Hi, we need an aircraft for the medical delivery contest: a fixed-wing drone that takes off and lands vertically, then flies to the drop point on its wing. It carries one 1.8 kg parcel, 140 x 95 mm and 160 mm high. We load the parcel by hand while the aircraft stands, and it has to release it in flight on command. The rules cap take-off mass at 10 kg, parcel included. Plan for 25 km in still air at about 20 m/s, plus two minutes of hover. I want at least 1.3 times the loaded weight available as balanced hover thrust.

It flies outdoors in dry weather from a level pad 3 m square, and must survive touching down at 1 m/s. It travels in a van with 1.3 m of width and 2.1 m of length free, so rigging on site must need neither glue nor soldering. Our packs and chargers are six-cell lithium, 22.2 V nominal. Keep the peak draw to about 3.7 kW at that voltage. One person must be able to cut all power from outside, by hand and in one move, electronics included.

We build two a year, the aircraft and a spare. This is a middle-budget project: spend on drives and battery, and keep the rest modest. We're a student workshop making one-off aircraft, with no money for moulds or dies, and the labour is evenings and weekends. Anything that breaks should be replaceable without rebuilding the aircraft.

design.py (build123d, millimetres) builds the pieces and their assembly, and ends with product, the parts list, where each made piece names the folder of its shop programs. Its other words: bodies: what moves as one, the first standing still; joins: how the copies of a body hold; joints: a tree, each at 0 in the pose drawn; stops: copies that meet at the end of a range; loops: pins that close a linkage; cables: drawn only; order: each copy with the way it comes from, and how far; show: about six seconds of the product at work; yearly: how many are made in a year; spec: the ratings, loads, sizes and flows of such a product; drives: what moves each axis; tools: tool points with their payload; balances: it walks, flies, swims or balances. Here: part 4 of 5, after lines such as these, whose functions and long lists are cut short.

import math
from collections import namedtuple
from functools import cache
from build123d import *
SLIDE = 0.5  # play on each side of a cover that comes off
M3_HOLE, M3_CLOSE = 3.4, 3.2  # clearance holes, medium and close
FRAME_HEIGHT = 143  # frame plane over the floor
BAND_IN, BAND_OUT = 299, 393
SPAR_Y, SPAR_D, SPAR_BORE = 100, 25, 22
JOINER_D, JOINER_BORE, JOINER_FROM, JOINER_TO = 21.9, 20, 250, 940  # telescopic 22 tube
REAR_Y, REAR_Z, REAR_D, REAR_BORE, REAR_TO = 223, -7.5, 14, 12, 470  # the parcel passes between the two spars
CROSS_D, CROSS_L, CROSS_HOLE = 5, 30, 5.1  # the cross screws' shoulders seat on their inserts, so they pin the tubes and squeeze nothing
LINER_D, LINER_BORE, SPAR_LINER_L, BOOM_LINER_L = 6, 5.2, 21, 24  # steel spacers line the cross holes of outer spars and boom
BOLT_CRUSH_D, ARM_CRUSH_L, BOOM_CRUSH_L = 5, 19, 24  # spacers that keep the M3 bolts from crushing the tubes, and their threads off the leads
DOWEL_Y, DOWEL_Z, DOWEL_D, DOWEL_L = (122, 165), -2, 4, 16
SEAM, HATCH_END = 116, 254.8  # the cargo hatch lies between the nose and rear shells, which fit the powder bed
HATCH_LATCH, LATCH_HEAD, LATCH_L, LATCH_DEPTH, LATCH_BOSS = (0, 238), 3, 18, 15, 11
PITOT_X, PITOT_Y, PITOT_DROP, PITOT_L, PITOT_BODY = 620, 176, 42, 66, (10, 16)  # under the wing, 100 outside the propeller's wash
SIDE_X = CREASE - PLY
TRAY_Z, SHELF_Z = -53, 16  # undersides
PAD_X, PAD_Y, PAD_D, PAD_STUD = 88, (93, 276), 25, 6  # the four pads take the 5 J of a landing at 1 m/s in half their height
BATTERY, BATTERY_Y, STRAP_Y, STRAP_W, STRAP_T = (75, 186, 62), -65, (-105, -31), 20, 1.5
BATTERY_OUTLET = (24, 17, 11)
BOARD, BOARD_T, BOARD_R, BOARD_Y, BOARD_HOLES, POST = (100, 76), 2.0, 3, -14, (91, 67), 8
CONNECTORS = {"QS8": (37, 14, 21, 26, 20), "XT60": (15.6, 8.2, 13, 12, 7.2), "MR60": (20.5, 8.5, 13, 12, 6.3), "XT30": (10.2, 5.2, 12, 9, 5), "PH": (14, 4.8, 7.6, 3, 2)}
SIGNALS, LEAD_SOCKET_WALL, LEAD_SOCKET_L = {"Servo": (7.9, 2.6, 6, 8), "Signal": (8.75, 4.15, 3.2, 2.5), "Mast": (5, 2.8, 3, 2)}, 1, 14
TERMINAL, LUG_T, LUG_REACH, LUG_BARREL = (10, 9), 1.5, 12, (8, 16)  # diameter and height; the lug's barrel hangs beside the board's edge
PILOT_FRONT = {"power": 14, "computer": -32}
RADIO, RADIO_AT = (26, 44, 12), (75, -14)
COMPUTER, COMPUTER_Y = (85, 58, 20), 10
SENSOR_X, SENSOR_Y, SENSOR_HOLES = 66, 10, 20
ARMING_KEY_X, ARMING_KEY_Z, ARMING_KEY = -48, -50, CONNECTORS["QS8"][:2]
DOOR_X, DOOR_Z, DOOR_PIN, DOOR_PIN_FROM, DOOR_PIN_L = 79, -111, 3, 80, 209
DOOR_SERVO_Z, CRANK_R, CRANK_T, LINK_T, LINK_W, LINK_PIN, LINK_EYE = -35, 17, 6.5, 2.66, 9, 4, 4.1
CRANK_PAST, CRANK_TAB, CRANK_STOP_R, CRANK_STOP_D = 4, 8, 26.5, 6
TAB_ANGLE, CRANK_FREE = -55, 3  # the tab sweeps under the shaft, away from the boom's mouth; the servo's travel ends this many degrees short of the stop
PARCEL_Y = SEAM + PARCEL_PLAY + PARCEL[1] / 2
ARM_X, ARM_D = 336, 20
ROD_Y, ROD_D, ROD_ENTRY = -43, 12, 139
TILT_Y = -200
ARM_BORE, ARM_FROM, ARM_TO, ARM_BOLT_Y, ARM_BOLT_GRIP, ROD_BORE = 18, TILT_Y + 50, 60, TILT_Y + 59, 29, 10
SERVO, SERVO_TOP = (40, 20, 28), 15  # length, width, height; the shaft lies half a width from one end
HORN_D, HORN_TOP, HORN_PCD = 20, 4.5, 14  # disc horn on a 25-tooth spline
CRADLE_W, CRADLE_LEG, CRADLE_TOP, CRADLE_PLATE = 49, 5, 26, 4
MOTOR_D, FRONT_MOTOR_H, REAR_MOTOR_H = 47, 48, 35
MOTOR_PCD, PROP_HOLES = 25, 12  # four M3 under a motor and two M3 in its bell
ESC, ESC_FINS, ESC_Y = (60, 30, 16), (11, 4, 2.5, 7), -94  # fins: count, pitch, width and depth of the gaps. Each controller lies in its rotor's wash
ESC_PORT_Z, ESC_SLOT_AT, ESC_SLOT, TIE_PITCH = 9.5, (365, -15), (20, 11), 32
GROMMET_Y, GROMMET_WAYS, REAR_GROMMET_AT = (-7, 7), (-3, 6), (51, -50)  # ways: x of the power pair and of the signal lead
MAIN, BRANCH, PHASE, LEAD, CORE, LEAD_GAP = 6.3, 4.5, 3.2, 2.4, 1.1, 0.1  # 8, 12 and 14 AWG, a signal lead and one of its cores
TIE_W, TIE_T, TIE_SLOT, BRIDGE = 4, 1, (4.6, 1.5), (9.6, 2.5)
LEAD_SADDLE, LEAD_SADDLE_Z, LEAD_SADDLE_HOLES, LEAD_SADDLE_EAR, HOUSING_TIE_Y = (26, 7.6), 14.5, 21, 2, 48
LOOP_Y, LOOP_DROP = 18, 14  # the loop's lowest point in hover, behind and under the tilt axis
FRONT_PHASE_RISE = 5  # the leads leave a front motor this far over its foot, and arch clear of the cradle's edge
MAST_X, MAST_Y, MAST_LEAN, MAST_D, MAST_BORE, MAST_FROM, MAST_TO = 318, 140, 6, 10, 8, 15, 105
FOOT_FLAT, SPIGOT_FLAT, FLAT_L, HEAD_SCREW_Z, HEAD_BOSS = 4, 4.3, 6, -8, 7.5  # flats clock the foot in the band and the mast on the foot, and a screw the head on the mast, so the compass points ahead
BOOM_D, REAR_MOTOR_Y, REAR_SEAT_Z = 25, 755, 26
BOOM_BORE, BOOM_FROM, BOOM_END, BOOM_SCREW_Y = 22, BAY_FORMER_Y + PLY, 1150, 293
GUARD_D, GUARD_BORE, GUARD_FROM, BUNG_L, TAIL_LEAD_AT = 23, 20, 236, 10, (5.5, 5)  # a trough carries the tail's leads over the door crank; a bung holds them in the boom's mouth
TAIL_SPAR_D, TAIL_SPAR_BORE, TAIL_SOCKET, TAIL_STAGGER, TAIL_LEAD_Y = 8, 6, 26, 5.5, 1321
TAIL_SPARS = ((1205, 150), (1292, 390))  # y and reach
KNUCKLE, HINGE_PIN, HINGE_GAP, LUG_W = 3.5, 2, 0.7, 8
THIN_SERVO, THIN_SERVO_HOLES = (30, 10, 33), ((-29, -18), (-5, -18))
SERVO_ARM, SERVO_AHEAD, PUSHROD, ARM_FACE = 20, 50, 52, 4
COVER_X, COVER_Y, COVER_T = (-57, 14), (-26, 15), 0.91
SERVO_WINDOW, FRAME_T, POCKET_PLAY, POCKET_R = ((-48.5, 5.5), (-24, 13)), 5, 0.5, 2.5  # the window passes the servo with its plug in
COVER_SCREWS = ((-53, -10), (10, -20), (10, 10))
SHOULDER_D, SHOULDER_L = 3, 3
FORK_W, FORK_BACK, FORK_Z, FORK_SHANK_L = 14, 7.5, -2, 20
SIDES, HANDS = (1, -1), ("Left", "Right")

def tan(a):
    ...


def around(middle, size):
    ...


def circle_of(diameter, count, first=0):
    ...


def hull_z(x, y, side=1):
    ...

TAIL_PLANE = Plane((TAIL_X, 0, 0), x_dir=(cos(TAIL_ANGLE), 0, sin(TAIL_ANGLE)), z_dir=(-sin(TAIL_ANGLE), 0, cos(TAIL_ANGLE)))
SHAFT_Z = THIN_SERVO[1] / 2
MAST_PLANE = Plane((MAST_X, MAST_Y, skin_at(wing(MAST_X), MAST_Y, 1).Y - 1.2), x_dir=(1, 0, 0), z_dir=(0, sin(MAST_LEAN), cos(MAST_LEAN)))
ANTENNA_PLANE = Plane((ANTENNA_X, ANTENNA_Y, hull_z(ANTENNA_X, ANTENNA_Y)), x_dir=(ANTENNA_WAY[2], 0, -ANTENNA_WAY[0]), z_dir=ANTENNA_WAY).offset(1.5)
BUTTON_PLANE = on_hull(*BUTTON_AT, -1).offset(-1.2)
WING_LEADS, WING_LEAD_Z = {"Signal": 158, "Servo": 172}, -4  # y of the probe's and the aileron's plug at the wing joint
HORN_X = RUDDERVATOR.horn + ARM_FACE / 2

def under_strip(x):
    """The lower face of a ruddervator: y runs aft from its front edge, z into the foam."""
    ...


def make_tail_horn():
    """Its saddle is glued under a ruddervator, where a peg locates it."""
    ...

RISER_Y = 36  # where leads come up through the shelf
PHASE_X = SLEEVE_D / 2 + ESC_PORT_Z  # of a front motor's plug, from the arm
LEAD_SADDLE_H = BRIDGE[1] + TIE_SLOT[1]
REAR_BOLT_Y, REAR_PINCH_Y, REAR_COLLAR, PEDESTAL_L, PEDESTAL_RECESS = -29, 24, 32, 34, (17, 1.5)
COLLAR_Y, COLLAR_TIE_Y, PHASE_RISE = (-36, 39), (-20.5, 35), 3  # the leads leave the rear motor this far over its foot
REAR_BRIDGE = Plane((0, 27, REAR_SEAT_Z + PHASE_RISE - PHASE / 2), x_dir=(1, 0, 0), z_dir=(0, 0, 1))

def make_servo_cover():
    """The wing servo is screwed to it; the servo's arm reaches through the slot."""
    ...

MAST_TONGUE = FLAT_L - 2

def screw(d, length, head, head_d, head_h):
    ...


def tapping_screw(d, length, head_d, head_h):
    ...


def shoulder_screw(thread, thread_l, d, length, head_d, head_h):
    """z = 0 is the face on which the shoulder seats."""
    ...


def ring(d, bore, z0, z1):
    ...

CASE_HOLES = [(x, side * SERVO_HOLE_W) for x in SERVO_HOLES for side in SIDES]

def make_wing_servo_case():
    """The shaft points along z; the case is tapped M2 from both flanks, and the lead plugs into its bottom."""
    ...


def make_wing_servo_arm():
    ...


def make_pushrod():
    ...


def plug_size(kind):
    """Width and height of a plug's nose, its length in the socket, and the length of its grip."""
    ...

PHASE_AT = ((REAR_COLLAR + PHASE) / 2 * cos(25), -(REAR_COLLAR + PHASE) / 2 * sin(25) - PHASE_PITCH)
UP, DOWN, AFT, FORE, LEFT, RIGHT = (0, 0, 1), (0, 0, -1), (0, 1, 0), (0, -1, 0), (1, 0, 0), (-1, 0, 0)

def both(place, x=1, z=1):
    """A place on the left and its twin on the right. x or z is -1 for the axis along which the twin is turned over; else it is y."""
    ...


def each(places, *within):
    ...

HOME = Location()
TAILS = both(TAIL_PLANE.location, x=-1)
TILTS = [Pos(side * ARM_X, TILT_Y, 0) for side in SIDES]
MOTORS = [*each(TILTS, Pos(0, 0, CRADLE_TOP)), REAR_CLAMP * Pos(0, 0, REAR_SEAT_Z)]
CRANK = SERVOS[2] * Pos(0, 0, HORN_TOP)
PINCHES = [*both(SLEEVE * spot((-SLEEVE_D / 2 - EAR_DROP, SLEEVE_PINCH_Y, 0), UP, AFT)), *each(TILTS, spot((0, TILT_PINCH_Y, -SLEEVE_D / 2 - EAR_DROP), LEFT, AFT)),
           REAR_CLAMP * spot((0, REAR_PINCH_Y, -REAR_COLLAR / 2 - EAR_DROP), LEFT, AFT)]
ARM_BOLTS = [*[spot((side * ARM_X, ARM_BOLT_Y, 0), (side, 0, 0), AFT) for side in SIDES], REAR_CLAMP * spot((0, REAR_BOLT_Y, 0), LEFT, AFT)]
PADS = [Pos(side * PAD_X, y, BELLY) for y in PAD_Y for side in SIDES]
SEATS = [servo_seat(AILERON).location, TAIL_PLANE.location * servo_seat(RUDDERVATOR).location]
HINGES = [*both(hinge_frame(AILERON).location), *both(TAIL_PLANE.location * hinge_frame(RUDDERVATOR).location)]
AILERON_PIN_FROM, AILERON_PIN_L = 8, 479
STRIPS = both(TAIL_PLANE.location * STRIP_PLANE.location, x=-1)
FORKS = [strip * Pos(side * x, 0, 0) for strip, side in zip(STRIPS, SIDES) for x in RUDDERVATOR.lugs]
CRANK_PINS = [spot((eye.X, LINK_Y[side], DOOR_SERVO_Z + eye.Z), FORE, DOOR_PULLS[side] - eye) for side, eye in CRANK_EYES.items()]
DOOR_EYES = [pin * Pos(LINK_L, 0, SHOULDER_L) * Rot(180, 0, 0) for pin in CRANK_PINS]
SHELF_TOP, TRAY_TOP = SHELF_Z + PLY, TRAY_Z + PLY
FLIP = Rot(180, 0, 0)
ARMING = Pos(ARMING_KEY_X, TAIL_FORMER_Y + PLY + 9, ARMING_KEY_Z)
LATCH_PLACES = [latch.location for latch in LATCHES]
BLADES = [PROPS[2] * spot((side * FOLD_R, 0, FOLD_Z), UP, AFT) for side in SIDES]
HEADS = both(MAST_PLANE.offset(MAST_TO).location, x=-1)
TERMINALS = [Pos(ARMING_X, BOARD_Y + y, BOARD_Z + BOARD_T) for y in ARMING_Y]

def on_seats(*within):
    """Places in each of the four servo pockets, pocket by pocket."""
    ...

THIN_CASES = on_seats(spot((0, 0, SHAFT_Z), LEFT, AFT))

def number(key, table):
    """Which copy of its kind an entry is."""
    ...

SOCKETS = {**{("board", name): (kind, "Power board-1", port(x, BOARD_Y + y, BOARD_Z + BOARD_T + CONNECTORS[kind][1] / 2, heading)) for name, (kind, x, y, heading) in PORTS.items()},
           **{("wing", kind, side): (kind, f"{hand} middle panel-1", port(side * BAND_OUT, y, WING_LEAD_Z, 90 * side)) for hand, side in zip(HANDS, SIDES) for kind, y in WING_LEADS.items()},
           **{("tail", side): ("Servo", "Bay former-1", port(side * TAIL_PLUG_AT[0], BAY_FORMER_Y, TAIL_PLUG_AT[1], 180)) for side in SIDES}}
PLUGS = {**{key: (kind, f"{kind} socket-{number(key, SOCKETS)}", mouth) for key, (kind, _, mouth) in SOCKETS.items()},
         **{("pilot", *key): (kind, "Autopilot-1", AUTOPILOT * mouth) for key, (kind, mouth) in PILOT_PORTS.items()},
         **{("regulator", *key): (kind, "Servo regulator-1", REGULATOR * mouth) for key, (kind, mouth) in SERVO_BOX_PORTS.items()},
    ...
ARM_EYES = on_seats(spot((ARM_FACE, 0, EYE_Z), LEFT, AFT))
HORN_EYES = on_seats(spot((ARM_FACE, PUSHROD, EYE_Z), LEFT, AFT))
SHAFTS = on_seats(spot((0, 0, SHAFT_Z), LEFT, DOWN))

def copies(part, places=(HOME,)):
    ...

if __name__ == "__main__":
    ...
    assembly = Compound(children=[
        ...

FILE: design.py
        *copies(make_tail_horn(), [strip * Pos(side * HORN_X, 0, 0) for strip, side in zip(STRIPS, SIDES)]),  # Tail horn
        *copies(make_servo_cover(), [both(pocket * Pos(0, 0, z), z=-1)[k] for pocket in SEATS for k, z in ((0, -COVER_T), (1, 0))]),  # Servo cover
        *copies(make_wing_servo_case(), THIN_CASES),  # Wing servo case
        *copies(make_wing_servo_arm(), SHAFTS),  # Wing servo arm
        *copies(screw(2, 5, "cap", 3.8, 2), on_seats(*[Pos(x, y, -COVER_T) * FLIP for x, y in THIN_SERVO_HOLES])),  # Servo screw
        *copies(tapping_screw(2.2, 6.5, 4.2, 1.83), on_seats(*[Pos(x, y, -COVER_T) * FLIP for x, y in COVER_SCREWS])),  # Cover screw
        *copies(make_pushrod(), each(ARM_EYES, Pos(0, 0, SHOULDER_L / 2))),  # Pushrod
        *copies(shoulder_screw(2, 2.7, SHOULDER_D, SHOULDER_L, 5, 2), [*ARM_EYES, *HORN_EYES]),  # Link screw
        *copies(ring(3, 2, -4, 0), HORN_EYES),  # Link insert
        *copies(shoulder_screw(3, 4.5, LINK_PIN, SHOULDER_L, 7, 2), [*CRANK_PINS, *DOOR_EYES]),  # Door screw
        *copies(ring(4, 3, -6, 0), [*CRANK_PINS, *DOOR_EYES]),  # Door insert
    ])


# ======== The product
WHITE, RED, PALE, GREY, DARK, CARBON, STEEL = "#f0f0f2 paint", "#b41c1c paint", "#b4b4b4 plastic", "#77777a plastic", "#3a3a3c plastic", "#26262a plastic", "blackened steel"


def made(name, material, finish):
    return {name: {"folder": name.lower().replace(" ", "_"), "material": material, "finish": finish}}


def printed(finish, *names):
    return {k: v for name in names for k, v in made(name, "PA12", finish).items()}


def handed(*names):
    return [f"{hand} {name}" for name in names for hand in HANDS]


def unit(name, grams, finish="black plastic", **more):
    return {"bought": name, "grams": grams, "finish": finish, **more}


def carbon(d, bore, length, finish=CARBON):
    size = f"tube {d:g} x {bore:g}" if bore else f"rod {d:g}"
    return unit(f"carbon fibre {size}, {length:g} long", round(math.pi / 4 * (d * d - bore * bore) * length * 0.00155, 1), finish, material="carbon fibre")


def tapped(d, pitch, *spans, male=False):
    return [{"male": male, "d": d, "pitch": pitch, "from": list(a), "to": list(b)} for a, b in spans]


def motor_units(end, name, height, clock, grams, finish):
    return {f"{end} motor stator": unit(name, grams[0], finish, threads=tapped(3, 0.5, *[((x, y, 0), (x, y, 5)) for x, y in circle_of(MOTOR_PCD, 4, clock)])),
            f"{end} motor rotor": unit(name, grams[1], finish, threads=tapped(3, 0.5, *[((x, y, height), (x, y, height - 5.3)) for x, y in circle_of(PROP_HOLES, 2)]))}


BIG_SERVO = "low-profile digital robot servo 7.4 V 3.2 N m, steel gears, 270 degrees, case tapped M3, with JR socket and disc horn"
WING_SERVO = "digital wing servo 10 mm 7.4 V 1.0 N m, steel gears, case tapped M2, with JR socket and arm"
TILT_BEARING = "BEARING 695-2RS"
FOLDING = "folding carbon propeller 15 x 5.5 CCW"
PIECES = {
    **printed(WHITE, "Nose shell", "Cargo hatch", "Rear shell", *handed("front cheek", "rear cheek", "door", "inner panel", "middle panel", "kink panel", "outer panel", "tip panel")),
    **printed(RED, *handed("band", "winglet", "inner aileron", "outer aileron")),
    **{k: v for name in handed("upper tail", "lower tail") for k, v in made(name, "foam", RED).items()},
    **{k: v for name in handed("ruddervator") for k, v in made(name, "foam", WHITE).items()},
    **printed(PALE, "Tilt housing", "Rear motor clamp", "Boom socket", "Door crank", "Arm node", "Rod sleeve", "Hinge point", "Hinge fork", "Tail horn", "Servo frame",
              "Parcel guide", "Latch post", "Hatch bracket", "Pad block", "Door servo mount", "Lead saddle"),
    **printed(DARK, "Tail hub"),
    **{k: v for name in ("Side frame", "Nose former", "Front former", "Bay former", "Tail former", "Battery tray", "Shelf") for k, v in made(name, "plywood", "plywood").items()},
    **made("Cradle", "aluminium 6061-T6", "aluminium"), **made("Mast foot", "aluminium 6061-T6", "dark grey anodised aluminium"),
    **made("Rear motor seat", "aluminium 6061-T6", "aluminium"), **made("Door link", "aluminium 6061-T6", "aluminium"), **made("Servo cover", "aluminium 5052-H32", "aluminium"),
    **made("Power board", "FR4", "green plastic"),
    "Main spar": carbon(SPAR_D, SPAR_BORE, 2 * BAND_OUT - 1), "Rear spar": carbon(REAR_D, REAR_BORE, 2 * REAR_TO), "Outer spar": carbon(JOINER_D, JOINER_BORE, JOINER_TO - JOINER_FROM),
    "Arm": carbon(ARM_D, ARM_BORE, ARM_TO - ARM_FROM, GREY), "Side rod": carbon(ROD_D, ROD_BORE, ARM_X - ARM_D / 2 - SIDE_X + 1),
    "Boom": carbon(BOOM_D, BOOM_BORE, BOOM_END - BOOM_FROM, GREY), "Mast": carbon(MAST_D, MAST_BORE, MAST_TO - MAST_FROM + MAST_TONGUE),
    "Front tail spar": carbon(TAIL_SPAR_D, TAIL_SPAR_BORE, TAIL_SOCKET + TAIL_SPARS[0][1]), "Main tail spar": carbon(TAIL_SPAR_D, TAIL_SPAR_BORE, TAIL_SOCKET + TAIL_SPARS[1][1]),
    "Aileron pin": carbon(HINGE_PIN, 0, AILERON_PIN_L), "Ruddervator pin": carbon(HINGE_PIN, 0, FORK_W),
    "Door pin": carbon(DOOR_PIN, 0, DOOR_PIN_L), "Winglet dowel": carbon(DOWEL_D, 0, DOWEL_L),
    **motor_units("Front", "brushless outrunner motor 4120, 500 rpm/V, 22.2 V 1100 W, two ball bearings", FRONT_MOTOR_H, 0, (165, 105), "#1c1c1c plastic"),
    **motor_units("Rear", "brushless outrunner motor 4120 with flat foot, 500 rpm/V, 22.2 V 1350 W, two ball bearings", REAR_MOTOR_H, 45, (145, 100), DARK),
    "CW propeller": unit("carbon propeller 14.5 x 5.5 CW", 26, CARBON), "CCW propeller": unit("carbon propeller 14.5 x 5.5 CCW", 26, CARBON),
    "Folding hub": unit(FOLDING, 9, DARK), "Folding blade": unit(FOLDING, 12, DARK),
    "Propeller plate": unit("propeller cover plate, holes 12 apart", 1, "#1c1c1c plastic"),
    "Speed controller": unit("brushless speed controller 80 A 6S in finned case, with programmable current limit, input capacitors and XT60, MR60 and servo sockets", 70),
    "Servo case": unit(BIG_SERVO, 54, "#181c3c plastic", threads=tapped(3, 0.5, *[((x, y, z), (x, y, z + way * 6)) for x, y in CASE_HOLES for z, way in ((0, -1), (-SERVO[2], 1))])),
    "Servo horn": unit(BIG_SERVO, 8, "aluminium", threads=tapped(3, 0.5, *[((x, y, HORN_TOP), (x, y, 0.5)) for x, y in circle_of(HORN_PCD, 4)])),
    "Wing servo case": unit(WING_SERVO, 23, "#8c1c28 plastic", threads=tapped(2, 0.4, *[((x, -SHAFT_Z, z), (x, SHAFT_Z, z)) for z, x in THIN_SERVO_HOLES])),
    "Wing servo arm": unit(WING_SERVO, 2, "aluminium", threads=tapped(2, 0.4, ((SERVO_ARM, 0, ARM_FACE), (SERVO_ARM, 0, 1.2)))),
    "Pushrod": unit("pushrod M2 with two rod ends, 52 between eyes", 2.5),
    "Bearing outer ring": unit(TILT_BEARING, 1.7, "steel", material="bearing steel 100Cr6"), "Bearing inner ring": unit(TILT_BEARING, 0.7, "steel", material="bearing steel 100Cr6"),
    "Pivot screw": unit("low-head shoulder screw 5 x 6, M4", 2, "stainless steel", material="stainless steel 304", threads=tapped(4, 0.7, ((0, 0, 0), (0, 0, -5)), male=True)),
    "Cross screw": unit(f"low-head shoulder screw {CROSS_D} x {CROSS_L}, M4", 6, "stainless steel", material="stainless steel 304", threads=tapped(4, 0.7, ((0, 0, 0), (0, 0, -5)), male=True)),
    "Door screw": unit("low-head shoulder screw 4 x 3, M3", 1, "stainless steel", material="stainless steel 304", threads=tapped(3, 0.5, ((0, 0, 0), (0, 0, -4.5)), male=True)),
    "Link screw": unit("shoulder screw 3 x 3, M2", 0.5, "stainless steel", material="stainless steel 304", threads=tapped(2, 0.4, ((0, 0, 0), (0, 0, -2.7)), male=True)),
    "Battery": unit("lithium polymer battery 6S 22.2 V 14 Ah 25C (350 A), flight pack with thermistor and protection board that balances, ends the charge and warns, with no cut-off in the discharge path", 1850, "#2c3440 plastic"),
    "Battery strap": unit("non-slip hook-and-loop battery strap 20 wide", 8, "black fabric", material="fabric", flexible=True),
    **{name: unit("cable tie 4 wide", grams, GREY, material="PA6", flexible=True) for name, grams in (("Cable tie", 1), ("Arm tie", 1), ("Collar tie", 0.6), ("Lead tie", 0.3))},
    "Boom tie": unit("releasable cable tie 4 wide", 0.6, GREY, material="PA6", flexible=True),
    "Grommet": unit("split rubber cable seal 20 x 11, 14 long, for two 4.5 leads and one 2.4", 3, "black rubber", material="rubber"),
    "Boom bung": unit("split rubber cable seal 22 x 10, for two 3.5 leads", 4, "black rubber", material="rubber"),
    "Autopilot": unit("autopilot with inertial unit, barometer, three motor outputs and servo bus, 5 V 2.5 W", 75),
    "Damping pad": unit("vibration damping foam pad, adhesive on both sides", 2, "black foam", material="foam"),
    "Receiver": unit("pilot link receiver 2.4 GHz, 5 V 0.5 W", 14), "Telemetry radio": unit("telemetry radio 868 MHz, 5 V 2 W", 22),
    "Servo regulator": unit("servo power box: switching regulator 22.2 V to 7.4 V 20 A, servo bus decoder, seven outputs with a 4 A fuse each", 48),
    "Companion computer": unit("companion computer in finned case, 9 to 28 V 8 W", 110, "aluminium"),
    **{name: unit(text, grams, threads=tapped(2, 0.4, *[((0, y, 0), (0, y, -5)) for y in around(0, SENSOR_HOLES)]))
       for name, text, grams in (("Camera", "camera module with M12 lens, 5 V 1 W", 22), ("Rangefinder", "laser rangefinder 40 m, 5 V 0.5 W", 14))},
    "GNSS antenna": unit("GNSS receiver with compass, 48 mm, CAN on a JST SH socket, aluminium mast socket, 5 V 0.3 W", 24, "#505052 plastic",
                         threads=tapped(3, 0.5, ((0, -HEAD_BOSS, HEAD_SCREW_Z), (0, -MAST_D / 2, HEAD_SCREW_Z)))),
    "Radio antenna": unit("whip and dipole antenna on SMA bulkhead", 7), "Safety button": unit("flush safety push button 20 mm, 5 V", 4, "#a0a0a2 plastic"),
    "Airspeed probe": unit("pitot probe with digital airspeed sensor, 5 V 0.05 W", 8),
    "Arming socket": unit("QS8 panel socket, 150 A lasting, 200 A for seconds", 18), "Arming key": unit("QS8 anti-spark arming loop key, 150 A lasting, 200 A for seconds", 26, "#c02020 plastic"),

    **{f"{kind} {end}": unit(f"{kind} {text}, {rating}", grams, finish)
       for kind, rating, grams, finish in (("QS8", "2 poles, 150 A lasting, 200 A for seconds", 15, "black plastic"), ("XT60", "2 poles 60 A", 4, "#1c1c1c plastic"),
                                           ("XT30", "2 poles 15 A", 1, "#e0b020 plastic"), ("PH", "6 poles 2 A", 0.4, "white plastic"))
       for end, text in (("socket", "angled board socket"), ("plug", "lead plug"))},
    "Power terminal": unit("solder-in screw terminal M5, 150 A lasting, 200 A for seconds", 5, "brass", material="brass C360", threads=tapped(5, 0.8, ((0, 0, TERMINAL[1]), (0, 0, 1)))),
    "Ring lug": unit("crimp ring lug M5, angled, for 8 AWG, tinned and sleeved", 4, "tinned copper", material="copper"),
    "Mast plug": unit("JST SH plug, 4 poles at 1", 0.1, "white plastic"),
    "MR60 plug": unit("MR60 lead plug, 3 poles 60 A", 5),
    "Servo plug": unit("JR servo plug, 3 poles at 2.54, 3 A lasting, 5 A for seconds", 0.4), "Servo socket": unit("JR servo socket on a lead, 3 poles at 2.54", 0.7),
    "Signal plug": unit("JST GH plug, 6 poles at 1.25", 0.2, "white plastic"), "Signal socket": unit("JST GH socket on a lead, 6 poles at 1.25", 0.6, "white plastic"),
    **{name: unit(f"aluminium spacer {d} x {bore}, {length} long", 0.8, "aluminium", material="aluminium 6061-T6")
       for name, d, bore, length in (("Arm spacer", BOLT_CRUSH_D, M3_CLOSE, ARM_CRUSH_L), ("Clamp spacer", BOLT_CRUSH_D, M3_CLOSE, BOOM_CRUSH_L))},
    **{name: unit(f"stainless steel tube {LINER_D} x {LINER_BORE}, {length} long", 1.2, "stainless steel", material="stainless steel 304") for name, length in (("Spar spacer", SPAR_LINER_L), ("Boom spacer", BOOM_LINER_L))},
    "Landing pad": unit("cellular polyurethane buffer 25 x 25 with M4 stud", 9, "black rubber", material="rubber", threads=tapped(4, 0.7, ((0, 0, 0), (0, 0, PAD_STUD)), male=True)),
    **{name: unit("flush D-ring screw M4 x 18, head 20", 8, finish, material="stainless steel 304", threads=tapped(4, 0.7, ((0, 0, 0), (0, 0, -LATCH_L)), male=True))
       for name, finish in (("Latch screw", "#a0a0a2 plastic"), ("Hatch screw", WHITE))},
    "Board post": unit("hexagon spacer M3 x 8, female", 1.2, "brass", material="brass C360", threads=tapped(3, 0.5, ((0, 0, 0), (0, 0, POST)))),
    "Parcel": unit("medical parcel", 1800, "#c8a878 plastic", prop=True),
    **{name: {"bought": size} for size, names in {
        "INSERT M2x4": ["Link insert"], "INSERT M3x6": ["Door insert", "Seat insert"], "INSERT M4x6": ["Pivot insert", "Cross insert", "Jaw insert"], "INSERT M4x8": ["Pad insert", "Latch insert"], "ISO10511 M3": ["Lock nut"],
        "ISO4762 M2x5": ["Servo screw"], "ISO4762 M2x6": ["Sensor screw", "Saddle screw"], "ISO4762 M3x8": ["Motor screw"],
        "ISO4762 M3x16": ["Pinch screw"], "ISO4762 M3x35": ["Arm bolt"], "ISO4762 M4x16": ["Jaw screw"],
        "ISO7380 M3x4": ["Head screw"], "ISO7380 M3x6": ["Board screw", "Rear motor screw"], "ISO7380 M3x8": ["Horn screw", "Seat screw"], "ISO7380 M5x8": ["Terminal screw"], "ISO10642 M3x8": ["Door servo screw"],
        "ISO10642 M3x10": ["Case screw", "Crank screw"], "TAPPING 2.2x6.5": ["Cover screw"], "TAPPING 2.9x9.5": ["Pin stop"]}.items() for name in names},
    "Propeller screw": {"bought": "ISO7380 M3x12", "finish": STEEL},
}


def some(name, first, count=1):
    return [f"{name}-{k}" for k in range(first, first + count)]


def batch(name, k, count):
    """The k-th set of count copies."""
    return some(name, (k - 1) * count + 1, count)


def where(place):
    p = place.position if isinstance(place, Location) else Vector(place)
    return [round(v, 3) for v in (p.X, p.Y, p.Z + FRAME_HEIGHT)]


def way(place, axis="z_dir", sign=1):
    return [round(sign * v, 6) for v in getattr(Plane(place), axis)]


def hinge(name, on, place, axis, **more):
    return {"name": name, "type": "hinge", "on": on, "moves": name, "at": where(place), "axis": list(axis), **more}


def put(names, come=UP, travel=40):
    return {"put": [names] if isinstance(names, str) else names, "from": list(come), "travel": travel}


def group(name, first, *steps):
    return {"group": name, "steps": [{"put": [first] if isinstance(first, str) else first}, *steps]}


def tied(names):
    return {"put": names, "in_place": "tied"}


BODIES, JOINS, JOINTS, LOOPS, DRIVES = {"airframe": []}, [], [], [], []


def join(how, a, *others):
    JOINS.extend([a, b, how] for b in others)


# ---- Tilt units and rotors
PROP_NAMES = ("CW propeller-1", "CCW propeller-1", "Folding hub-1")
for k, hand in enumerate(("left", "right"), 1):
    BODIES[f"{hand} tilt"] = [f"Cradle-{k}", f"Servo horn-{k}", f"Bearing outer ring-{k}", f"Front motor stator-{k}", *batch("Horn screw", k, 4), *batch("Motor screw", k, 4),
                              f"Lead saddle-{k}", *batch("Saddle screw", k, 2), f"Lead tie-{k}"]
    JOINTS.append(hinge(f"{hand} tilt", "airframe", TILTS[k - 1], LEFT, range=[-15, 90], lifted=True))
    DRIVES.append({"joint": f"{hand} tilt", "by": [f"Servo case-{k}", f"Servo horn-{k}"], "rated": 1.6, "peak": 3.2, "speed": 400})
    join("press", f"Cradle-{k}", f"Bearing outer ring-{k}")
    join("press", f"Tilt housing-{k}", f"Pivot insert-{k}")
    join("clamp", f"Arm-{k}", f"Tilt housing-{k}", f"Rod sleeve-{k}")
    join("tie", f"Lead tie-{k}", f"Lead saddle-{k}")
    join("tie", f"Lead tie-{k + 2}", f"Tilt housing-{k}")
# A motor gives 0.019 N m an ampere. The front ones are run to 37 A lasting, the rear one, with its larger propeller, to 45 A. The controllers' limits are set to 50 and 60 A, whatever the battery's charge
for k, (hand, on, motor, rated, peak) in enumerate((("left", "left tilt", "Front motor {}-1", 0.7, 0.95), ("right", "right tilt", "Front motor {}-2", 0.7, 0.95), ("rear", "airframe", "Rear motor {}-1", 0.86, 1.15)), 1):
    BODIES[f"{hand} rotor"] = [motor.format("rotor"), PROP_NAMES[k - 1], f"Propeller plate-{k}", *batch("Propeller screw", k, 2)]
    JOINTS.append(hinge(f"{hand} rotor", on, MOTORS[k - 1], UP))
    DRIVES.append({"joint": f"{hand} rotor", "by": [motor.format("stator"), motor.format("rotor")], "rated": rated, "peak": peak, "speed": 57000})
for k, (hand, side) in enumerate(zip(("left", "right"), SIDES), 1):  # spinning flings the blades out, the airstream folds them
    BODIES[f"{hand} blade"] = [f"Folding blade-{k}"]
    JOINTS.append(hinge(f"{hand} blade", "rear rotor", BLADES[k - 1], (0, 0, -side), range=[0, 90], holds_by="load"))

# ---- Ailerons and ruddervators, each with its servo arm and pushrod
SURFACES = [(hand, kind) for kind in ("aileron", "ruddervator") for hand in HANDS]
for k, (hand, kind) in enumerate(SURFACES, 1):
    name, axis, swing = f"{hand.lower()} {kind}", way(HINGES[k - 1], "x_dir"), 20 if kind == "aileron" else 25
    horn, *rest = [f"{hand} inner aileron-1", f"{hand} outer aileron-1"] if kind == "aileron" else [f"Tail horn-{k - 2}", f"{hand} ruddervator-1", *batch("Hinge fork", k - 2, 4), *batch("Ruddervator pin", k - 2, 4)]
    BODIES[name] = [*rest, horn, f"Link insert-{k}", f"Link screw-{k + 4}"]
    BODIES[f"{name} servo"] = [f"Wing servo arm-{k}", f"Link screw-{k}"]
    BODIES[f"{name} pushrod"] = [f"Pushrod-{k}"]
    JOINTS += [hinge(name, "airframe", HINGES[k - 1], axis, range=[-swing, swing]), hinge(f"{name} servo", "airframe", SHAFTS[k - 1], axis), hinge(f"{name} pushrod", f"{name} servo", ARM_EYES[k - 1], axis)]
    LOOPS.append({"between": [f"{name} pushrod", name], "at": where(HORN_EYES[k - 1]), "axis": axis})
    DRIVES.append({"joint": name, "by": [f"Wing servo case-{k}", f"Wing servo arm-{k}"], "rated": 0.6, "peak": 1.4, "speed": 220})
    join("glue", rest[0], horn, *rest[1:5])
    join("press", horn, f"Link insert-{k}")
for k in range(1, len(FORKS) + 1):
    join("glue", f"Hinge fork-{k}", f"Ruddervator pin-{k}")

# ---- Cargo doors
BODIES["door crank"] = ["Door crank-1", "Servo horn-3", *some("Crank screw", 1, 2), *some("Door insert", 1, 2), *some("Door screw", 1, 2)]
CRANK_OPEN = 180 + CRANK_PAST
JOINTS.append(hinge("door crank", "airframe", CRANK, AFT, range=[-CRANK_FREE, CRANK_OPEN], lifted=True))
STOPS = [{"joint": "door crank", "at": -CRANK_FREE, "between": ["Door crank-1", "Door servo mount-1"]}]
DRIVES.append({"joint": "door crank", "by": ["Servo case-3", "Servo horn-3"], "rated": 1.6, "peak": 3.2, "speed": 400})
for k, (hand, side) in enumerate(zip(HANDS, SIDES), 1):
    name = f"{hand.lower()} door"
    BODIES[name] = [f"{hand} door-1", f"Door insert-{k + 2}", f"Door screw-{k + 2}"]
    BODIES[f"{name} link"] = [f"Door link-{k}"]
    JOINTS += [hinge(name, "airframe", (side * DOOR_X, PARCEL_Y, DOOR_Z), (0, -side, 0)), hinge(f"{name} link", "door crank", CRANK_PINS[k - 1], AFT)]
    LOOPS.append({"between": [f"{name} link", name], "at": where(DOOR_EYES[k - 1]), "axis": list(AFT)})
    join("press", f"{hand} door-1", f"Door insert-{k + 2}")
    join("press", "Door crank-1", f"Door insert-{k}")
BODIES["parcel"] = ["Parcel-1"]
JOINTS.append({"name": "parcel", "type": "slide", "on": "airframe", "moves": "parcel", "at": where((0, PARCEL_Y, DOOR_Z)), "axis": list(DOWN), "range": [0, 200],
               "after": {"door crank": CRANK_OPEN}, "comes_out": True, "lifted": True})

# ---- What is bonded, clamped and strapped in the airframe
for k, hand in enumerate(HANDS, 1):
    join("glue", f"Side frame-{k}", "Nose former-1", "Front former-1", "Bay former-1", "Tail former-1", "Battery tray-1", "Shelf-1", "Parcel guide-1", f"Pad block-{k}", f"Pad block-{k + 2}",
         f"{hand} front cheek-1", f"{hand} rear cheek-1", "Main spar-1", "Rear spar-1", f"Side rod-{k}")
    join("glue", f"{hand} front cheek-1", f"{hand} rear cheek-1", f"Radio antenna-{k}", f"{hand} inner panel-1", f"Side rod-{k}")
    join("glue", f"{hand} rear cheek-1", "Rear shell-1")
    for spar in ("Main spar-1", "Rear spar-1"):
        join("glue", spar, f"{hand} inner panel-1", f"{hand} band-1", f"Arm node-{k}")
    join("glue", f"Arm-{k}", f"Arm node-{k}", f"{hand} band-1", f"Arm spacer-{k}")
    join("glue", f"Side rod-{k}", f"Rod sleeve-{k}")
    join("glue", f"Mast foot-{k}", f"{hand} band-1", f"Mast-{k}")
    join("glue", f"Grommet-{k}", f"{hand} band-1")
    join("press", f"Arm node-{k}", f"Cross insert-{k}")
    join("glue", f"Outer spar-{k}", f"Spar spacer-{k}", f"{hand} middle panel-1", f"{hand} kink panel-1", f"{hand} outer panel-1", f"{hand} tip panel-1")
    join("glue", f"{hand} kink panel-1", f"{hand} middle panel-1", f"Airspeed probe-{k}")
    join("glue", f"{hand} outer panel-1", f"{hand} kink panel-1", f"{hand} tip panel-1", f"Aileron pin-{k}")
    join("glue", f"{hand} tip panel-1", f"{hand} winglet-1", f"Aileron pin-{k}", *batch("Winglet dowel", k, 2))
    join("glue", f"{hand} winglet-1", *batch("Winglet dowel", k, 2))
    for holder in ("Tail hub-1", f"{hand} upper tail-1", f"{hand} lower tail-1"):
        join("glue", holder, f"Front tail spar-{k}", f"Main tail spar-{k}")
    join("glue", f"{hand} upper tail-1", "Tail hub-1", f"{hand} lower tail-1", *batch("Hinge point", k, 4))
    join("glue", f"{hand} lower tail-1", "Tail hub-1", f"Servo frame-{k}")
    join("tie", f"Battery strap-{k}", "Battery-1")
    join("tie", f"Cable tie-{k}", "Speed controller-3", "Boom-1")
    for strap in batch("Arm tie", k, 2):
        join("tie", strap, f"Speed controller-{k}", f"Arm-{k}")
for k in range(1, len(PADS) + 1):
    join("press", f"Pad block-{k}", f"Pad insert-{k}")
join("glue", "Nose former-1", "Battery tray-1")
join("glue", "Front former-1", "Parcel guide-1", "Servo regulator-1", *some("Pad block", 1, 2))
join("glue", "Bay former-1", "Rear shell-1", "Hatch bracket-1", "Door servo mount-1", *some("Pad block", 3, 2))
join("press", "Latch post-1", "Latch insert-1")
join("press", "Hatch bracket-1", "Latch insert-2")
join("glue", "Boom socket-1", "Bay former-1", "Tail former-1")
join("press", "Boom socket-1", "Cross insert-3", *some("Jaw insert", 1, 2))
join("glue", "Boom-1", "Tail hub-1", "Boom spacer-1", "Clamp spacer-1", "Boom bung-1")
join("clamp", "Boom-1", "Boom socket-1", "Rear motor clamp-1")
join("press", "Rear motor clamp-1", *some("Seat insert", 1, 4))
join("tie", "Rear motor clamp-1", "Lead tie-5", *some("Collar tie", 1, 2))
join("tie", "Boom-1", *some("Boom tie", 1, 3))
join("solder", "Power board-1", *some("Power terminal", 1, 2))
join("glue", "Shelf-1", "Front former-1", "Latch post-1", "Damping pad-1", "Receiver-1", "Telemetry radio-1", "Servo regulator-1")
join("glue", "Damping pad-1", "Autopilot-1")
join("glue", "Battery tray-1", "Companion computer-1")
join("glue", "Rear shell-1", "Safety button-1")
join("glue", "Tail former-1", "Arming socket-1", "Grommet-3")
join("press", "Arming socket-1", "Arming key-1")
for key, (kind, holder, _) in SOCKETS.items():
    join("solder" if key[0] == "board" else "glue", holder, PLUGS[key][1])
for key, (kind, holder, _) in PLUGS.items():
    join("press", holder, f"{kind} plug-{number(key, PLUGS)}")


# ---- Order of assembly
def servo_group(k):
    return group(f"servo {k}", f"Servo cover-{k}", put([f"Wing servo case-{k}", f"Wing servo arm-{k}"], seat_up(k)), put(batch("Servo screw", k, 2), seat_up(k, -1), 15),
                 *plug_in("wing servo", k, come=seat_up(k), travel=20))


def seat_up(k, sign=1):
    return way(on_seats(HOME)[k - 1], sign=sign)


def aileron_group(k):
    hand, out = HANDS[k - 1], way(HINGES[k - 1], "x_dir")
    return group(f"{hand} aileron", f"{hand} inner aileron-1", put(f"Link insert-{k}", out, 10), put(f"{hand} outer aileron-1", out))


def ruddervator_groups(k):
    """Each hinge is pinned first, and then glued into the ruddervator."""
    hand, strip, hinges = HANDS[k - 1], STRIPS[k - 1], range(4 * k - 3, 4 * k + 1)
    out, fore, below = way(strip, "x_dir", SIDES[k - 1]), way(strip, "y_dir", -1), way(strip * under_strip(0).location, sign=-1)
    return [*[group(f"hinge {n}", f"Hinge fork-{n}", put(f"Hinge point-{n}", fore, 15), put(f"Ruddervator pin-{n}", out, 20)) for n in hinges],
            group(f"{hand} horn", f"Tail horn-{k}", put(f"Link insert-{k + 2}", out, 10)),
            group(f"{hand} ruddervator", f"{hand} ruddervator-1", *[put(f"@hinge {n}", fore) for n in hinges], put(f"@{hand} horn", below, 20))]


def hang_flap(k, *pin):
    hand, kind = SURFACES[k - 1]
    out, aft = way(HINGES[k - 1], "x_dir"), way(HINGES[k - 1], "y_dir", SIDES[HANDS.index(hand)])
    return [put(f"@{hand} {kind}", aft, 60), *[put(name, out, 500) for name in pin], put(f"@servo {k}", seat_up(k, -1)), put(batch("Cover screw", k, 3), seat_up(k, -1), 15),
            put(f"Pushrod-{k}", seat_up(k, -1), 20), put([f"Link screw-{k}", f"Link screw-{k + 4}"], out, 10)]


def sockets_in(holder):
    return [PLUGS[key][1] for key, row in SOCKETS.items() if row[1] == holder]


def plug_in(*name, come=UP, travel=50):
    """Every plug whose key begins so: it comes from there to its socket's mouth, and is pushed home."""
    return [{"put": [f"{kind} plug-{number(key, PLUGS)}"], "path": [way(mouth, "y_dir", plug_size(kind)[2] + 1), [travel * v for v in come]]}
            for key, (kind, _, mouth) in PLUGS.items() if key[:len(name)] == name]


def pinch(k):
    return [put(f"Pinch screw-{k}", way(PINCHES[k - 1]), 20), put(f"Lock nut-{k}", way(PINCHES[k - 1], sign=-1), 10)]


def cross_bolt_steps(k):
    return [put(f"Arm bolt-{k}", way(ARM_BOLTS[k - 1])), put(f"Lock nut-{len(PINCHES) + k}", way(ARM_BOLTS[k - 1], sign=-1), 10)]


# Each lead is laid in its way as the pieces round it go on, with both plugs on it. At a servo or a mast head it has the slack to be plugged in outside
ORDER = [
    *[servo_group(k) for k in range(1, 5)], *[step for k in (1, 2) for step in (aileron_group(k), *ruddervator_groups(k))],
    group("socket", "Boom socket-1", put(["Cross insert-3", *some("Jaw insert", 1, 2)], UP, 10)),
    group("crank", "Door crank-1", put(some("Door insert", 1, 2), FORE, 10)),
    group("post", "Latch post-1", put("Latch insert-1", way(LATCH_PLACES[0]), 12)),
    group("bracket", "Hatch bracket-1", put("Latch insert-2", way(LATCH_PLACES[1]), 12)),
    *[group(f"block {k}", f"Pad block-{k}", put(f"Pad insert-{k}", DOWN, 12)) for k in range(1, 5)],
    *[group(f"{hand} door", f"{hand} door-1", put(f"Door insert-{k + 2}", AFT, 20), put(f"Door link-{k}", AFT, 20), put(f"Door screw-{k + 2}", AFT, 20)) for k, hand in enumerate(HANDS, 1)],
    group("chute", "Front former-1", put("Parcel guide-1", AFT, 20)),
    group("tail former", "Tail former-1", put(["Arming socket-1", "Grommet-3"], AFT)),
    group("bay", "Bay former-1", put("Door servo mount-1", AFT), put(["Servo case-3", "Servo horn-3"], AFT), put(some("Door servo screw", 1, 4), FORE, 15), *plug_in("servo", 3, come=AFT),
          put("@crank", FORE, 20), put(some("Crank screw", 1, 2), FORE, 15), put("@bracket", FORE, 15), put(sockets_in("Bay former-1"), AFT, 15),
          put(some("Door pin", 1, 2), FORE, 50), put("@Right door", FORE, 190), put("Door screw-2", FORE, 10), put("@Left door", FORE, 190), put("Door screw-1", FORE, 10), put("@chute", FORE, 150),
          *[put(f"@block {k}", FORE if k < 3 else AFT, 45) for k in range(1, 5)], put(some("Pin stop", 1, 4), DOWN, 15), put("@socket", AFT), put("@tail former", AFT)),
    group("tray", "Battery tray-1", put("Nose former-1", DOWN, 50), put(["Camera-1", "Rangefinder-1", "Companion computer-1"], DOWN), put(some("Sensor screw", 1, 4), UP, 15)),
    group("board", "Power board-1", put([*sockets_in("Power board-1"), *some("Power terminal", 1, 2)])),
    group("shelf", "Shelf-1", put(some("Board post", 1, 4)), put(some("Board screw", 1, 4), DOWN, 15), put("@board"), put(some("Board screw", 5, 4), UP, 15),
          put(["Receiver-1", "Telemetry radio-1"], DOWN), put("@post"), put(["Damping pad-1", "Servo regulator-1"]), put("Autopilot-1")),
    group("rear shell", "Rear shell-1", put("Safety button-1", way(BUTTON_PLANE.location), 20)),
    {"put": ["Side frame-2"]}, put("@bay", LEFT), put("@tray", LEFT, 200), put("@shelf", LEFT, 200), put("Side frame-1", LEFT),
    put(some("Ring lug", 1, 2)), put(some("Terminal screw", 1, 2), UP, 15), put("@rear shell", AFT, 200),
]
for k, (hand, side) in enumerate(zip(HANDS, SIDES), 1):
    out = (side, 0, 0)
    ORDER += [group(f"{hand} cheek", f"{hand} front cheek-1", put(f"Radio antenna-{k}", way(both(ANTENNA_PLANE.location)[k - 1]), 20)), put(f"@{hand} cheek", out), put(f"{hand} rear cheek-1", out)]
ORDER += [put(some("Landing pad", 1, 4), DOWN, 20), put("Main spar-1", LEFT, 620), put("Rear spar-1", LEFT, 700)]
for k, (hand, side) in enumerate(zip(HANDS, SIDES), 1):
    out, inward, mast = (side, 0, 0), (-side, 0, 0), way(both(MAST_PLANE.location)[k - 1])
    ORDER += [
        put(f"{hand} inner panel-1", out, 300),
        group(f"{hand} node", f"Arm node-{k}", put(f"Cross insert-{k}", UP, 10)),
        put(f"{hand} band-1", out, 200), put(f"@{hand} node", out, 170), put(f"Grommet-{k}", FORE, 25),
        put(f"Mast foot-{k}", mast, 20), put(f"Mast-{k}", mast),
        group(f"{hand} head", f"GNSS antenna-{k}", put(f"Mast plug-{k}", way(HEADS[k - 1], sign=-1), 20)), put(f"@{hand} head", mast, 20), put(f"Head screw-{k}", way(HEADS[k - 1], "y_dir", -1), 10),
        put(f"Side rod-{k}", out, 120), put(f"Rod sleeve-{k}", out, 30), put(f"Arm-{k}", FORE, 150), put(f"Arm spacer-{k}", out, 25), *pinch(k),
        group(f"{hand} cradle", f"Cradle-{k}", put([f"Bearing outer ring-{k}", f"Bearing inner ring-{k}"], RIGHT, 10), put([f"Front motor stator-{k}", f"Front motor rotor-{k}"]), put(batch("Motor screw", k, 4), DOWN, 40),
              put(f"Lead saddle-{k}", out, 10), put(batch("Saddle screw", k, 2), out, 10)),
        group(f"{hand} tilt unit", f"Tilt housing-{k}", put(f"Pivot insert-{k}", RIGHT, 10), put([f"Servo case-{k}", f"Servo horn-{k}"]), put(batch("Case screw", k, 4), RIGHT, 15), *plug_in("servo", k),
              put(f"@{hand} cradle"), put(f"Pivot screw-{k}", RIGHT, 15), put(batch("Horn screw", k, 4), LEFT, 15)),
        put(f"@{hand} tilt unit", FORE, 50), *pinch(k + 2), *cross_bolt_steps(k),
        put(f"Speed controller-{k}", out), tied(batch("Arm tie", k, 2)), *plug_in("controller", k, come=out), tied([f"Lead tie-{k}", f"Lead tie-{k + 2}"]),
        # The outer spar is screwed in first and its panels are glued to it in place, so the screw fits whatever their lengths
        group(f"{hand} spar", f"Outer spar-{k}", put(f"Spar spacer-{k}")), put(f"@{hand} spar", out, 170), put(f"Cross screw-{k}", DOWN, 45),
        group(f"{hand} middle", f"{hand} middle panel-1", put(sockets_in(f"{hand} middle panel-1"), inward, 20), *[step for kind in WING_LEADS for step in plug_in("wing", kind, side, come=inward, travel=10)]),
        group(f"{hand} kink", f"{hand} kink panel-1", put(f"Airspeed probe-{k}", DOWN, 25)),
        put(f"@{hand} middle", out, 580), put(f"@{hand} kink", out, 400), put(f"{hand} outer panel-1", out, 250), put(f"{hand} tip panel-1", out, 80),
        *hang_flap(k, f"Aileron pin-{k}"), put(batch("Winglet dowel", k, 2), out, 20), put(f"{hand} winglet-1", out, 20)]
TAIL_STEPS = []
for k, (hand, side) in enumerate(zip(HANDS, SIDES), 1):
    out = way(TAILS[k - 1], "x_dir", side)
    TAIL_STEPS += [put([f"Front tail spar-{k}", f"Main tail spar-{k}"], out), put(f"{hand} lower tail-1", way(TAILS[k - 1], sign=-1)), put(f"{hand} upper tail-1", way(TAILS[k - 1])),
                   put(f"Servo frame-{k}", seat_up(k + 2, -1), 20), *hang_flap(k + 2)]
ORDER += [
    group("rear clamp", "Rear motor clamp-1", put(some("Seat insert", 1, 2), LEFT, 10), put(some("Seat insert", 3, 2), RIGHT, 10)),
    group("rear motor", "Rear motor seat-1", put(["Rear motor stator-1", "Rear motor rotor-1"]), put(some("Rear motor screw", 1, 4), DOWN, 20)),
    group("tail", "Boom-1", put("Boom spacer-1"), put("Clamp spacer-1", LEFT), put("Boom bung-1", FORE, 20), put("@rear clamp", AFT, 470), *cross_bolt_steps(3), *pinch(5),
          put("@rear motor"), put(some("Seat screw", 1, 2), LEFT, 15), put(some("Seat screw", 3, 2), RIGHT, 15),
          put("Speed controller-3", DOWN), tied(some("Cable tie", 1, 2)), put("Tail hub-1", AFT, 180), *TAIL_STEPS),
    put("@tail", AFT, 200), put("Cross screw-3", DOWN, 120), put(some("Jaw screw", 1, 2), DOWN, 120),
    # From here on the aircraft stands on its pads. Every lead is plugged in with nose shell and hatch off
    *plug_in("controller", 3, come=DOWN), tied([*some("Boom tie", 1, 3), *some("Collar tie", 1, 2), "Lead tie-5"]), *plug_in("tail", travel=60), *plug_in("regulator"), *plug_in("pilot"),
    put("Battery-1", FORE, 200), tied(some("Battery strap", 1, 2)), *plug_in("board"), put("Nose shell-1", FORE, 290), put("Latch screw-1", way(LATCH_PLACES[0]), 25),
    put("Parcel-1", UP, 200), {**put("Cargo hatch-1", UP, 60), "turn": {"at": where((0, SEAM + SLIDE, hull_z(0, SEAM))), "axis": list(LEFT), "angle": 20}}, put("Hatch screw-1", way(LATCH_PLACES[1]), 25),
    *[step for k in (1, 2, 3) for step in (put([PROP_NAMES[k - 1], *some("Folding blade", 1, 2 * (k == 3))], UP, 20), put(f"Propeller plate-{k}", UP, 10), put(batch("Propeller screw", k, 2), UP, 20))],
    put("Arming key-1", AFT, 80),
]


# ---- Cables
def route(d, points):
    """Places and headings of a run through corner points, each corner rounded to three diameters or more."""
    points = [Vector(p) for p in points]
    stops = [(points[0], (points[1] - points[0]).normalized())]
    for a, b, c in zip(points, points[1:], points[2:]):
        before, after = (b - a).normalized(), (c - b).normalized()
        reach = max(3.2 * d * tan(before.get_angle(after) / 2), min(0.3 * (b - a).length, 0.3 * (c - b).length, 15))
        stops += [(b - before * reach, before), (b + after * reach, after)]
    stops.append((points[-1], (points[-1] - points[-2]).normalized()))
    return [stop for stop, after in zip(stops, stops[1:]) if (after[0] - stop[0]).dot(stop[1]) > 1.5] + stops[-1:]


def wire(d, colour, stops, bodies=None):
    """bodies: what carries each stop, if not the airframe."""
    return {"d": d, "finish": f"{colour} rubber", "through": [[body, where(p), [round(v, 4) for v in heading]] for body, (p, heading) in zip(bodies or ["airframe"] * len(stops), stops)]}


def cable(d, colour, *points):
    return wire(d, colour, route(d, points))


def cores(d, colours, stops, rows, bodies=None):
    """Leads side by side; rows: the way of their row at each stop."""
    offsets = [(d + LEAD_GAP) * (k - (len(colours) - 1) / 2) for k in range(len(colours))]
    return [wire(d, colour, [(p + row * offset, heading) for (p, heading), row in zip(stops, rows)], bodies) for colour, offset in zip(colours, offsets)]


def ribbon(d, colours, plug, points, lies=()):
    """Cores that lie side by side, at first as in the plug's row. lies: pairs of a place and the way of the row there; between them it twists."""
    stops = route(max(d + (d + LEAD_GAP) * (len(colours) - 1) / 6, LEAD), points)
    rows, twists = [Plane(PLUGS[plug][2]).x_dir], [0]
    for (_, a), (_, b) in zip(stops, stops[1:]):
        rows.append(rows[-1] - (a + b) * (rows[-1].dot(b) / (1 + a.dot(b))))
    for place, row in lies:
        k = min(range(len(stops)), key=lambda k: (stops[k][0] - Vector(place)).length)
        more, steps, start = (rows[k].get_signed_angle(Vector(row), stops[k][1]) - twists[-1] + 90) % 180 - 90, k + 1 - len(twists), twists[-1]
        twists += [start + more * (n + 1) / steps for n in range(steps)]
    twists += twists[-1:] * len(stops)
    return cores(d, colours, stops, [row.rotate(Axis((0, 0, 0), heading), twist) for row, (_, heading), twist in zip(rows, stops, twists)])


def phases(*stops, bodies=None):
    """A motor's three leads. Each stop gives place, heading and the way of the row."""
    return cores(PHASE, ["black"] * 3, [(Vector(p), Vector(heading).normalized()) for p, heading, _ in stops], [Vector(row).normalized() for *_, row in stops], bodies)


def seen_from(place, *points):
    return [(place * Pos(*p)).position for p in points]


def on(side, *points):
    """Points that are given for the left, on either side."""
    return [Vector(side * p.X, p.Y, p.Z) for p in map(Vector, points)]


def behind(plug, run, aside=0):
    """Where a lead leaves the back of a plug, and a point straight behind it."""
    kind, _, mouth = PLUGS[plug]
    return seen_from(mouth, *[(aside, plug_size(kind)[3] + y, 0) for y in (0, run)])


def into(plug, run):
    return behind(plug, run)[::-1]


def socket_lead(socket, run):
    """The same at the back of a socket on a lead."""
    return seen_from(SOCKETS[socket][2], *[(0, -LEAD_SOCKET_L - y, 0) for y in (0, run)])


def in_cheek(plug, x):
    """From a plug out through the side frame, to its lane in the cheek."""
    start = behind(plug, 0)[0]
    return [start, Vector(math.copysign(x, start.X), start.Y, start.Z)]


def servo_lead(plug, *points, lies=()):
    return ribbon(CORE, ("brown", "red", "orange"), plug, points, lies)


def as_in(plug):
    """The place and the way of a plug's row."""
    return behind(plug, 0)[0], Plane(PLUGS[plug][2]).x_dir


def power_pair(d, plug, *points, lies=()):
    return ribbon(d, ("red", "black") if PLUGS[plug][0] == "XT60" else ("black", "red"), plug, points, lies)


def bight(kind, aside, z):
    """Through the inner panel, with slack that lets the outer wing come out far enough to unplug it."""
    y = WING_LEADS[kind]
    return (170, y, WING_LEAD_Z), (225, y, WING_LEAD_Z), (238, y + aside, z), (272, y + aside, z), (285, y, WING_LEAD_Z)


# A front motor's leads, from the tilt axis: out of the plug, over the housing's bridge, down into the free loop, up over the saddle and into the motor's foot
SADDLE_X, PHASE_Z = CRADLE_W / 2 + LEAD_SADDLE_H + PHASE / 2, CRADLE_TOP + FRONT_PHASE_RISE
TILT_FIXED = [((PHASE_X, y, 0), FORE, UP) for y in (ESC_Y - ESC[0] / 2 - CONNECTORS["MR60"][3] - TILT_Y, HOUSING_TIE_Y - TIE_W)]
TILT_FIXED += [(((PHASE_X + SADDLE_X) / 2, (HOUSING_TIE_Y - TIE_W + LOOP_Y) / 2, -LOOP_DROP / 2), (0.4, -0.5, -0.8), (0.2, -0.8, 0.6)), ((SADDLE_X, LOOP_Y, -LOOP_DROP), FORE, UP)]
TILT_MOVED = [((SADDLE_X, 0, 10), UP, AFT), ((SADDLE_X, 0, PHASE_Z - 11), UP, AFT), ((SADDLE_X - 11, 0, PHASE_Z), RIGHT, AFT), ((MOTOR_PCD / 2 + 4, 0, PHASE_Z), RIGHT, AFT)]
WING_SLACK = ((722, 168, 0), (722, 124, 3), (742, 124, 3), (742, 141, -3))  # lets an aileron's servo come out of its pocket
OVER_FRAME = [(x, 0, FRAME_T + 2.5) for x in (COVER_X[0] - 4, SERVO_WINDOW[0][0] - 1)]
HUB_SLACK = ((4, 1270, 5), (4, 1270, -13), (7, 1226, -13), (9, 1226, 5))  # a coil in the tail hub, for a ruddervator's servo
MAST_SLACK = ((200, MAST_Y, 2), (212, 185, 10), (262, 185, 10), (274, MAST_Y, 2))  # the same, for a mast head
ARM_SLACK = ((200, 76, 4), (212, 60, 12), (262, 60, 12), (274, 76, 4))  # in the inner panel, for a tilt unit
RADIO_Z, POLE = SHELF_Z - RADIO[2] / 2, CONNECTORS["QS8"][4] / 2
OUTLET_X, OUTLET_Z = [REAR_GROMMET_AT[0] + x for x in GROMMET_WAYS], REAR_GROMMET_AT[1]
# All leads between nose and tail run in the cheeks, so the bay is free
CABLES = []
for k, (colour, pole) in enumerate((("red", 1), ("black", -1))):
    outlet = Vector(-5.5 * pole, BATTERY_Y - BATTERY[1] / 2 + BATTERY_OUTLET[1], TRAY_TOP + BATTERY[2] + BATTERY_OUTLET[2] / 2)
    lug = TERMINALS[k].position + Vector(-LUG_REACH, 0, TERMINAL[1] - LUG_BARREL[1])
    lane, turn, x = -122 + 10 * k, 298 - 14 * k, ARMING_KEY_X - POLE * pole
    CABLES += [cable(MAIN, colour, *behind(("board", "battery"), 14, POLE * pole), outlet + Vector(0, 12, 0), outlet),
               cable(MAIN, "red", lug, (lug.X, lug.Y, -26), (lane, lug.Y, -26), (lane, turn, ARMING_KEY_Z), (x, turn, ARMING_KEY_Z), *seen_from(ARMING, (-POLE * pole, -CONNECTORS["QS8"][2], 0)))]

for k, (hand, side) in enumerate(zip(("left", "right"), SIDES), 1):
    (pair_x, signal_x), slot_z = [ESC_SLOT_AT[0] + x for x in GROMMET_WAYS], ESC_SLOT_AT[1]
    CABLES += [
        *power_pair(BRANCH, ("board", hand), *in_cheek(("board", hand), 100), *on(side, (178, 44, -2), (300, 69, -3), (pair_x, 69, -3), (pair_x, 25, slot_z), (pair_x, -20, slot_z)),
                    *into(("controller", k, "XT60"), 11), lies=[*[((side * pair_x, y, slot_z), LEFT) for y in GROMMET_Y[::-1]], as_in(("controller", k, "XT60"))]),
        cable(LEAD, "white", *in_cheek(("pilot", "controller", side), 110), *on(side, (178, 64, -3), (300, 79, -3), (signal_x, 79, -3), (signal_x, 25, slot_z), (signal_x, -27, slot_z)),
              *into(("controller", k, "Servo"), 12)),
        *phases(*[on(side, *seen_from(TILTS[0], p), heading, row) for p, heading, row in TILT_FIXED + TILT_MOVED], bodies=["airframe"] * len(TILT_FIXED) + [f"{hand} tilt"] * len(TILT_MOVED)),
        *servo_lead(("regulator", "tilt", side), *in_cheek(("regulator", "tilt", side), 72),
                    *on(side, (112, 80, 26), (178, 76, 4), *ARM_SLACK, (ARM_X + 3, 76, 4), (ARM_X + 3, 20, 2)), *into(("servo", k), 60), lies=[as_in(("servo", k))]),
        cable(3, "black", *in_cheek(("pilot", "GNSS", side), 133), *on(side, (133, MAST_Y, 22), (170, MAST_Y, 2), *MAST_SLACK, *seen_from(MAST_PLANE.location, (0, 0, -24))), behind(("head", k), 0)[0]),
        cable(2, "grey", *in_cheek(("pilot", "probe", side), 126), *on(side, (126, WING_LEADS["Signal"], 18), *bight("Signal", -36, 11)), *into(("wing", "Signal", side), 0)[1:]),
        cable(2, "grey", *socket_lead(("wing", "Signal", side), 15), *on(side, (PITOT_X - 30, PITOT_Y, -6), (PITOT_X - PITOT_BODY[0] / 2, PITOT_Y, -6))),
        *servo_lead(("regulator", "aileron", side), *in_cheek(("regulator", "aileron", side), 112), *on(side, (112, WING_LEADS["Servo"], 12), *bight("Servo", 32, -4)), *into(("wing", "Servo", side), 0)[1:]),
        *servo_lead(("wing", "Servo", side), *socket_lead(("wing", "Servo", side), 15), *on(side, (PITOT_X - 20, 157, 4), (700, 160, 0), *WING_SLACK, *seen_from(SEATS[0], *OVER_FRAME)),
                    *into(("wing servo", k), 1.5), lies=[as_in(("wing servo", k))]),
        *servo_lead(("regulator", "ruddervator", side), *in_cheek(("regulator", "ruddervator", side), 106), *on(side, (106, 220, 22), (106, 284, -6), (62, 284, -6)), *socket_lead(("tail", side), 17)[::-1]),
        *servo_lead(("tail", side), *behind(("tail", side), 15),
                    *on(side, *[(TAIL_LEAD_AT[0], y, TAIL_LEAD_AT[1]) for y in (230, BOOM_END)], *HUB_SLACK, (5.5, 1306, 5), *seen_from(TAIL_PLANE.location, (-10, TAIL_LEAD_Y - 2, 2), (1, TAIL_LEAD_Y, 0))),
                    *on(side, *seen_from(SEATS[1], (SERVO_WINDOW[0][0] + 0.5, -1.5, FRAME_T + 3))), *into(("wing servo", k + 2), 1.5), lies=[as_in(("wing servo", k + 2))]),
        cable(LEAD, "grey", *in_cheek(("pilot", "radio", side), RADIO_AT[0]), *on(side, (RADIO_AT[0], RISER_Y, 31), (RADIO_AT[0], RISER_Y, RADIO_Z), (RADIO_AT[0], RADIO_AT[1] + RADIO[1] / 2, RADIO_Z))),
        cable(1.8, "black", *on(side, (RADIO_AT[0], RADIO_AT[1] - RADIO[1] / 2, RADIO_Z), (RADIO_AT[0], -52, RADIO_Z), *seen_from(ANTENNA_PLANE.location, (0, 0, -30), (0, 0, -9)))),
        *[cable(2, colour, *on(side, (SENSOR_X - 13, y, TRAY_Z - 9), (COMPUTER[0] / 2, y, TRAY_Z - 9))) for colour, y in zip(("red", "grey"), around(SENSOR_Y, 6))]]
# The rear motor's leads, from its clamp: along the collar under two ties, up behind it and over the bridge into the motor's foot
REAR_PHASES = [*[((PHASE_AT[0], y, PHASE_AT[1]), AFT, UP) for y in (COLLAR_Y[0] - 2, COLLAR_Y[1])], ((PHASE_AT[0] + 1, COLLAR_Y[1] + 18, 7), UP, (-0.2, -1, 0)),
               ((8, COLLAR_Y[1] + 14, 23), (-0.7, -0.7, 0.8), (-1, 0.5, -0.4)), *[((0, y, REAR_SEAT_Z + PHASE_RISE), FORE, RIGHT) for y in (REAR_BRIDGE.origin.Y + 6, PEDESTAL_L / 2)]]
COMPUTER_Z, RISER_X = TRAY_Z - 14, PILOT_FRONT["computer"]
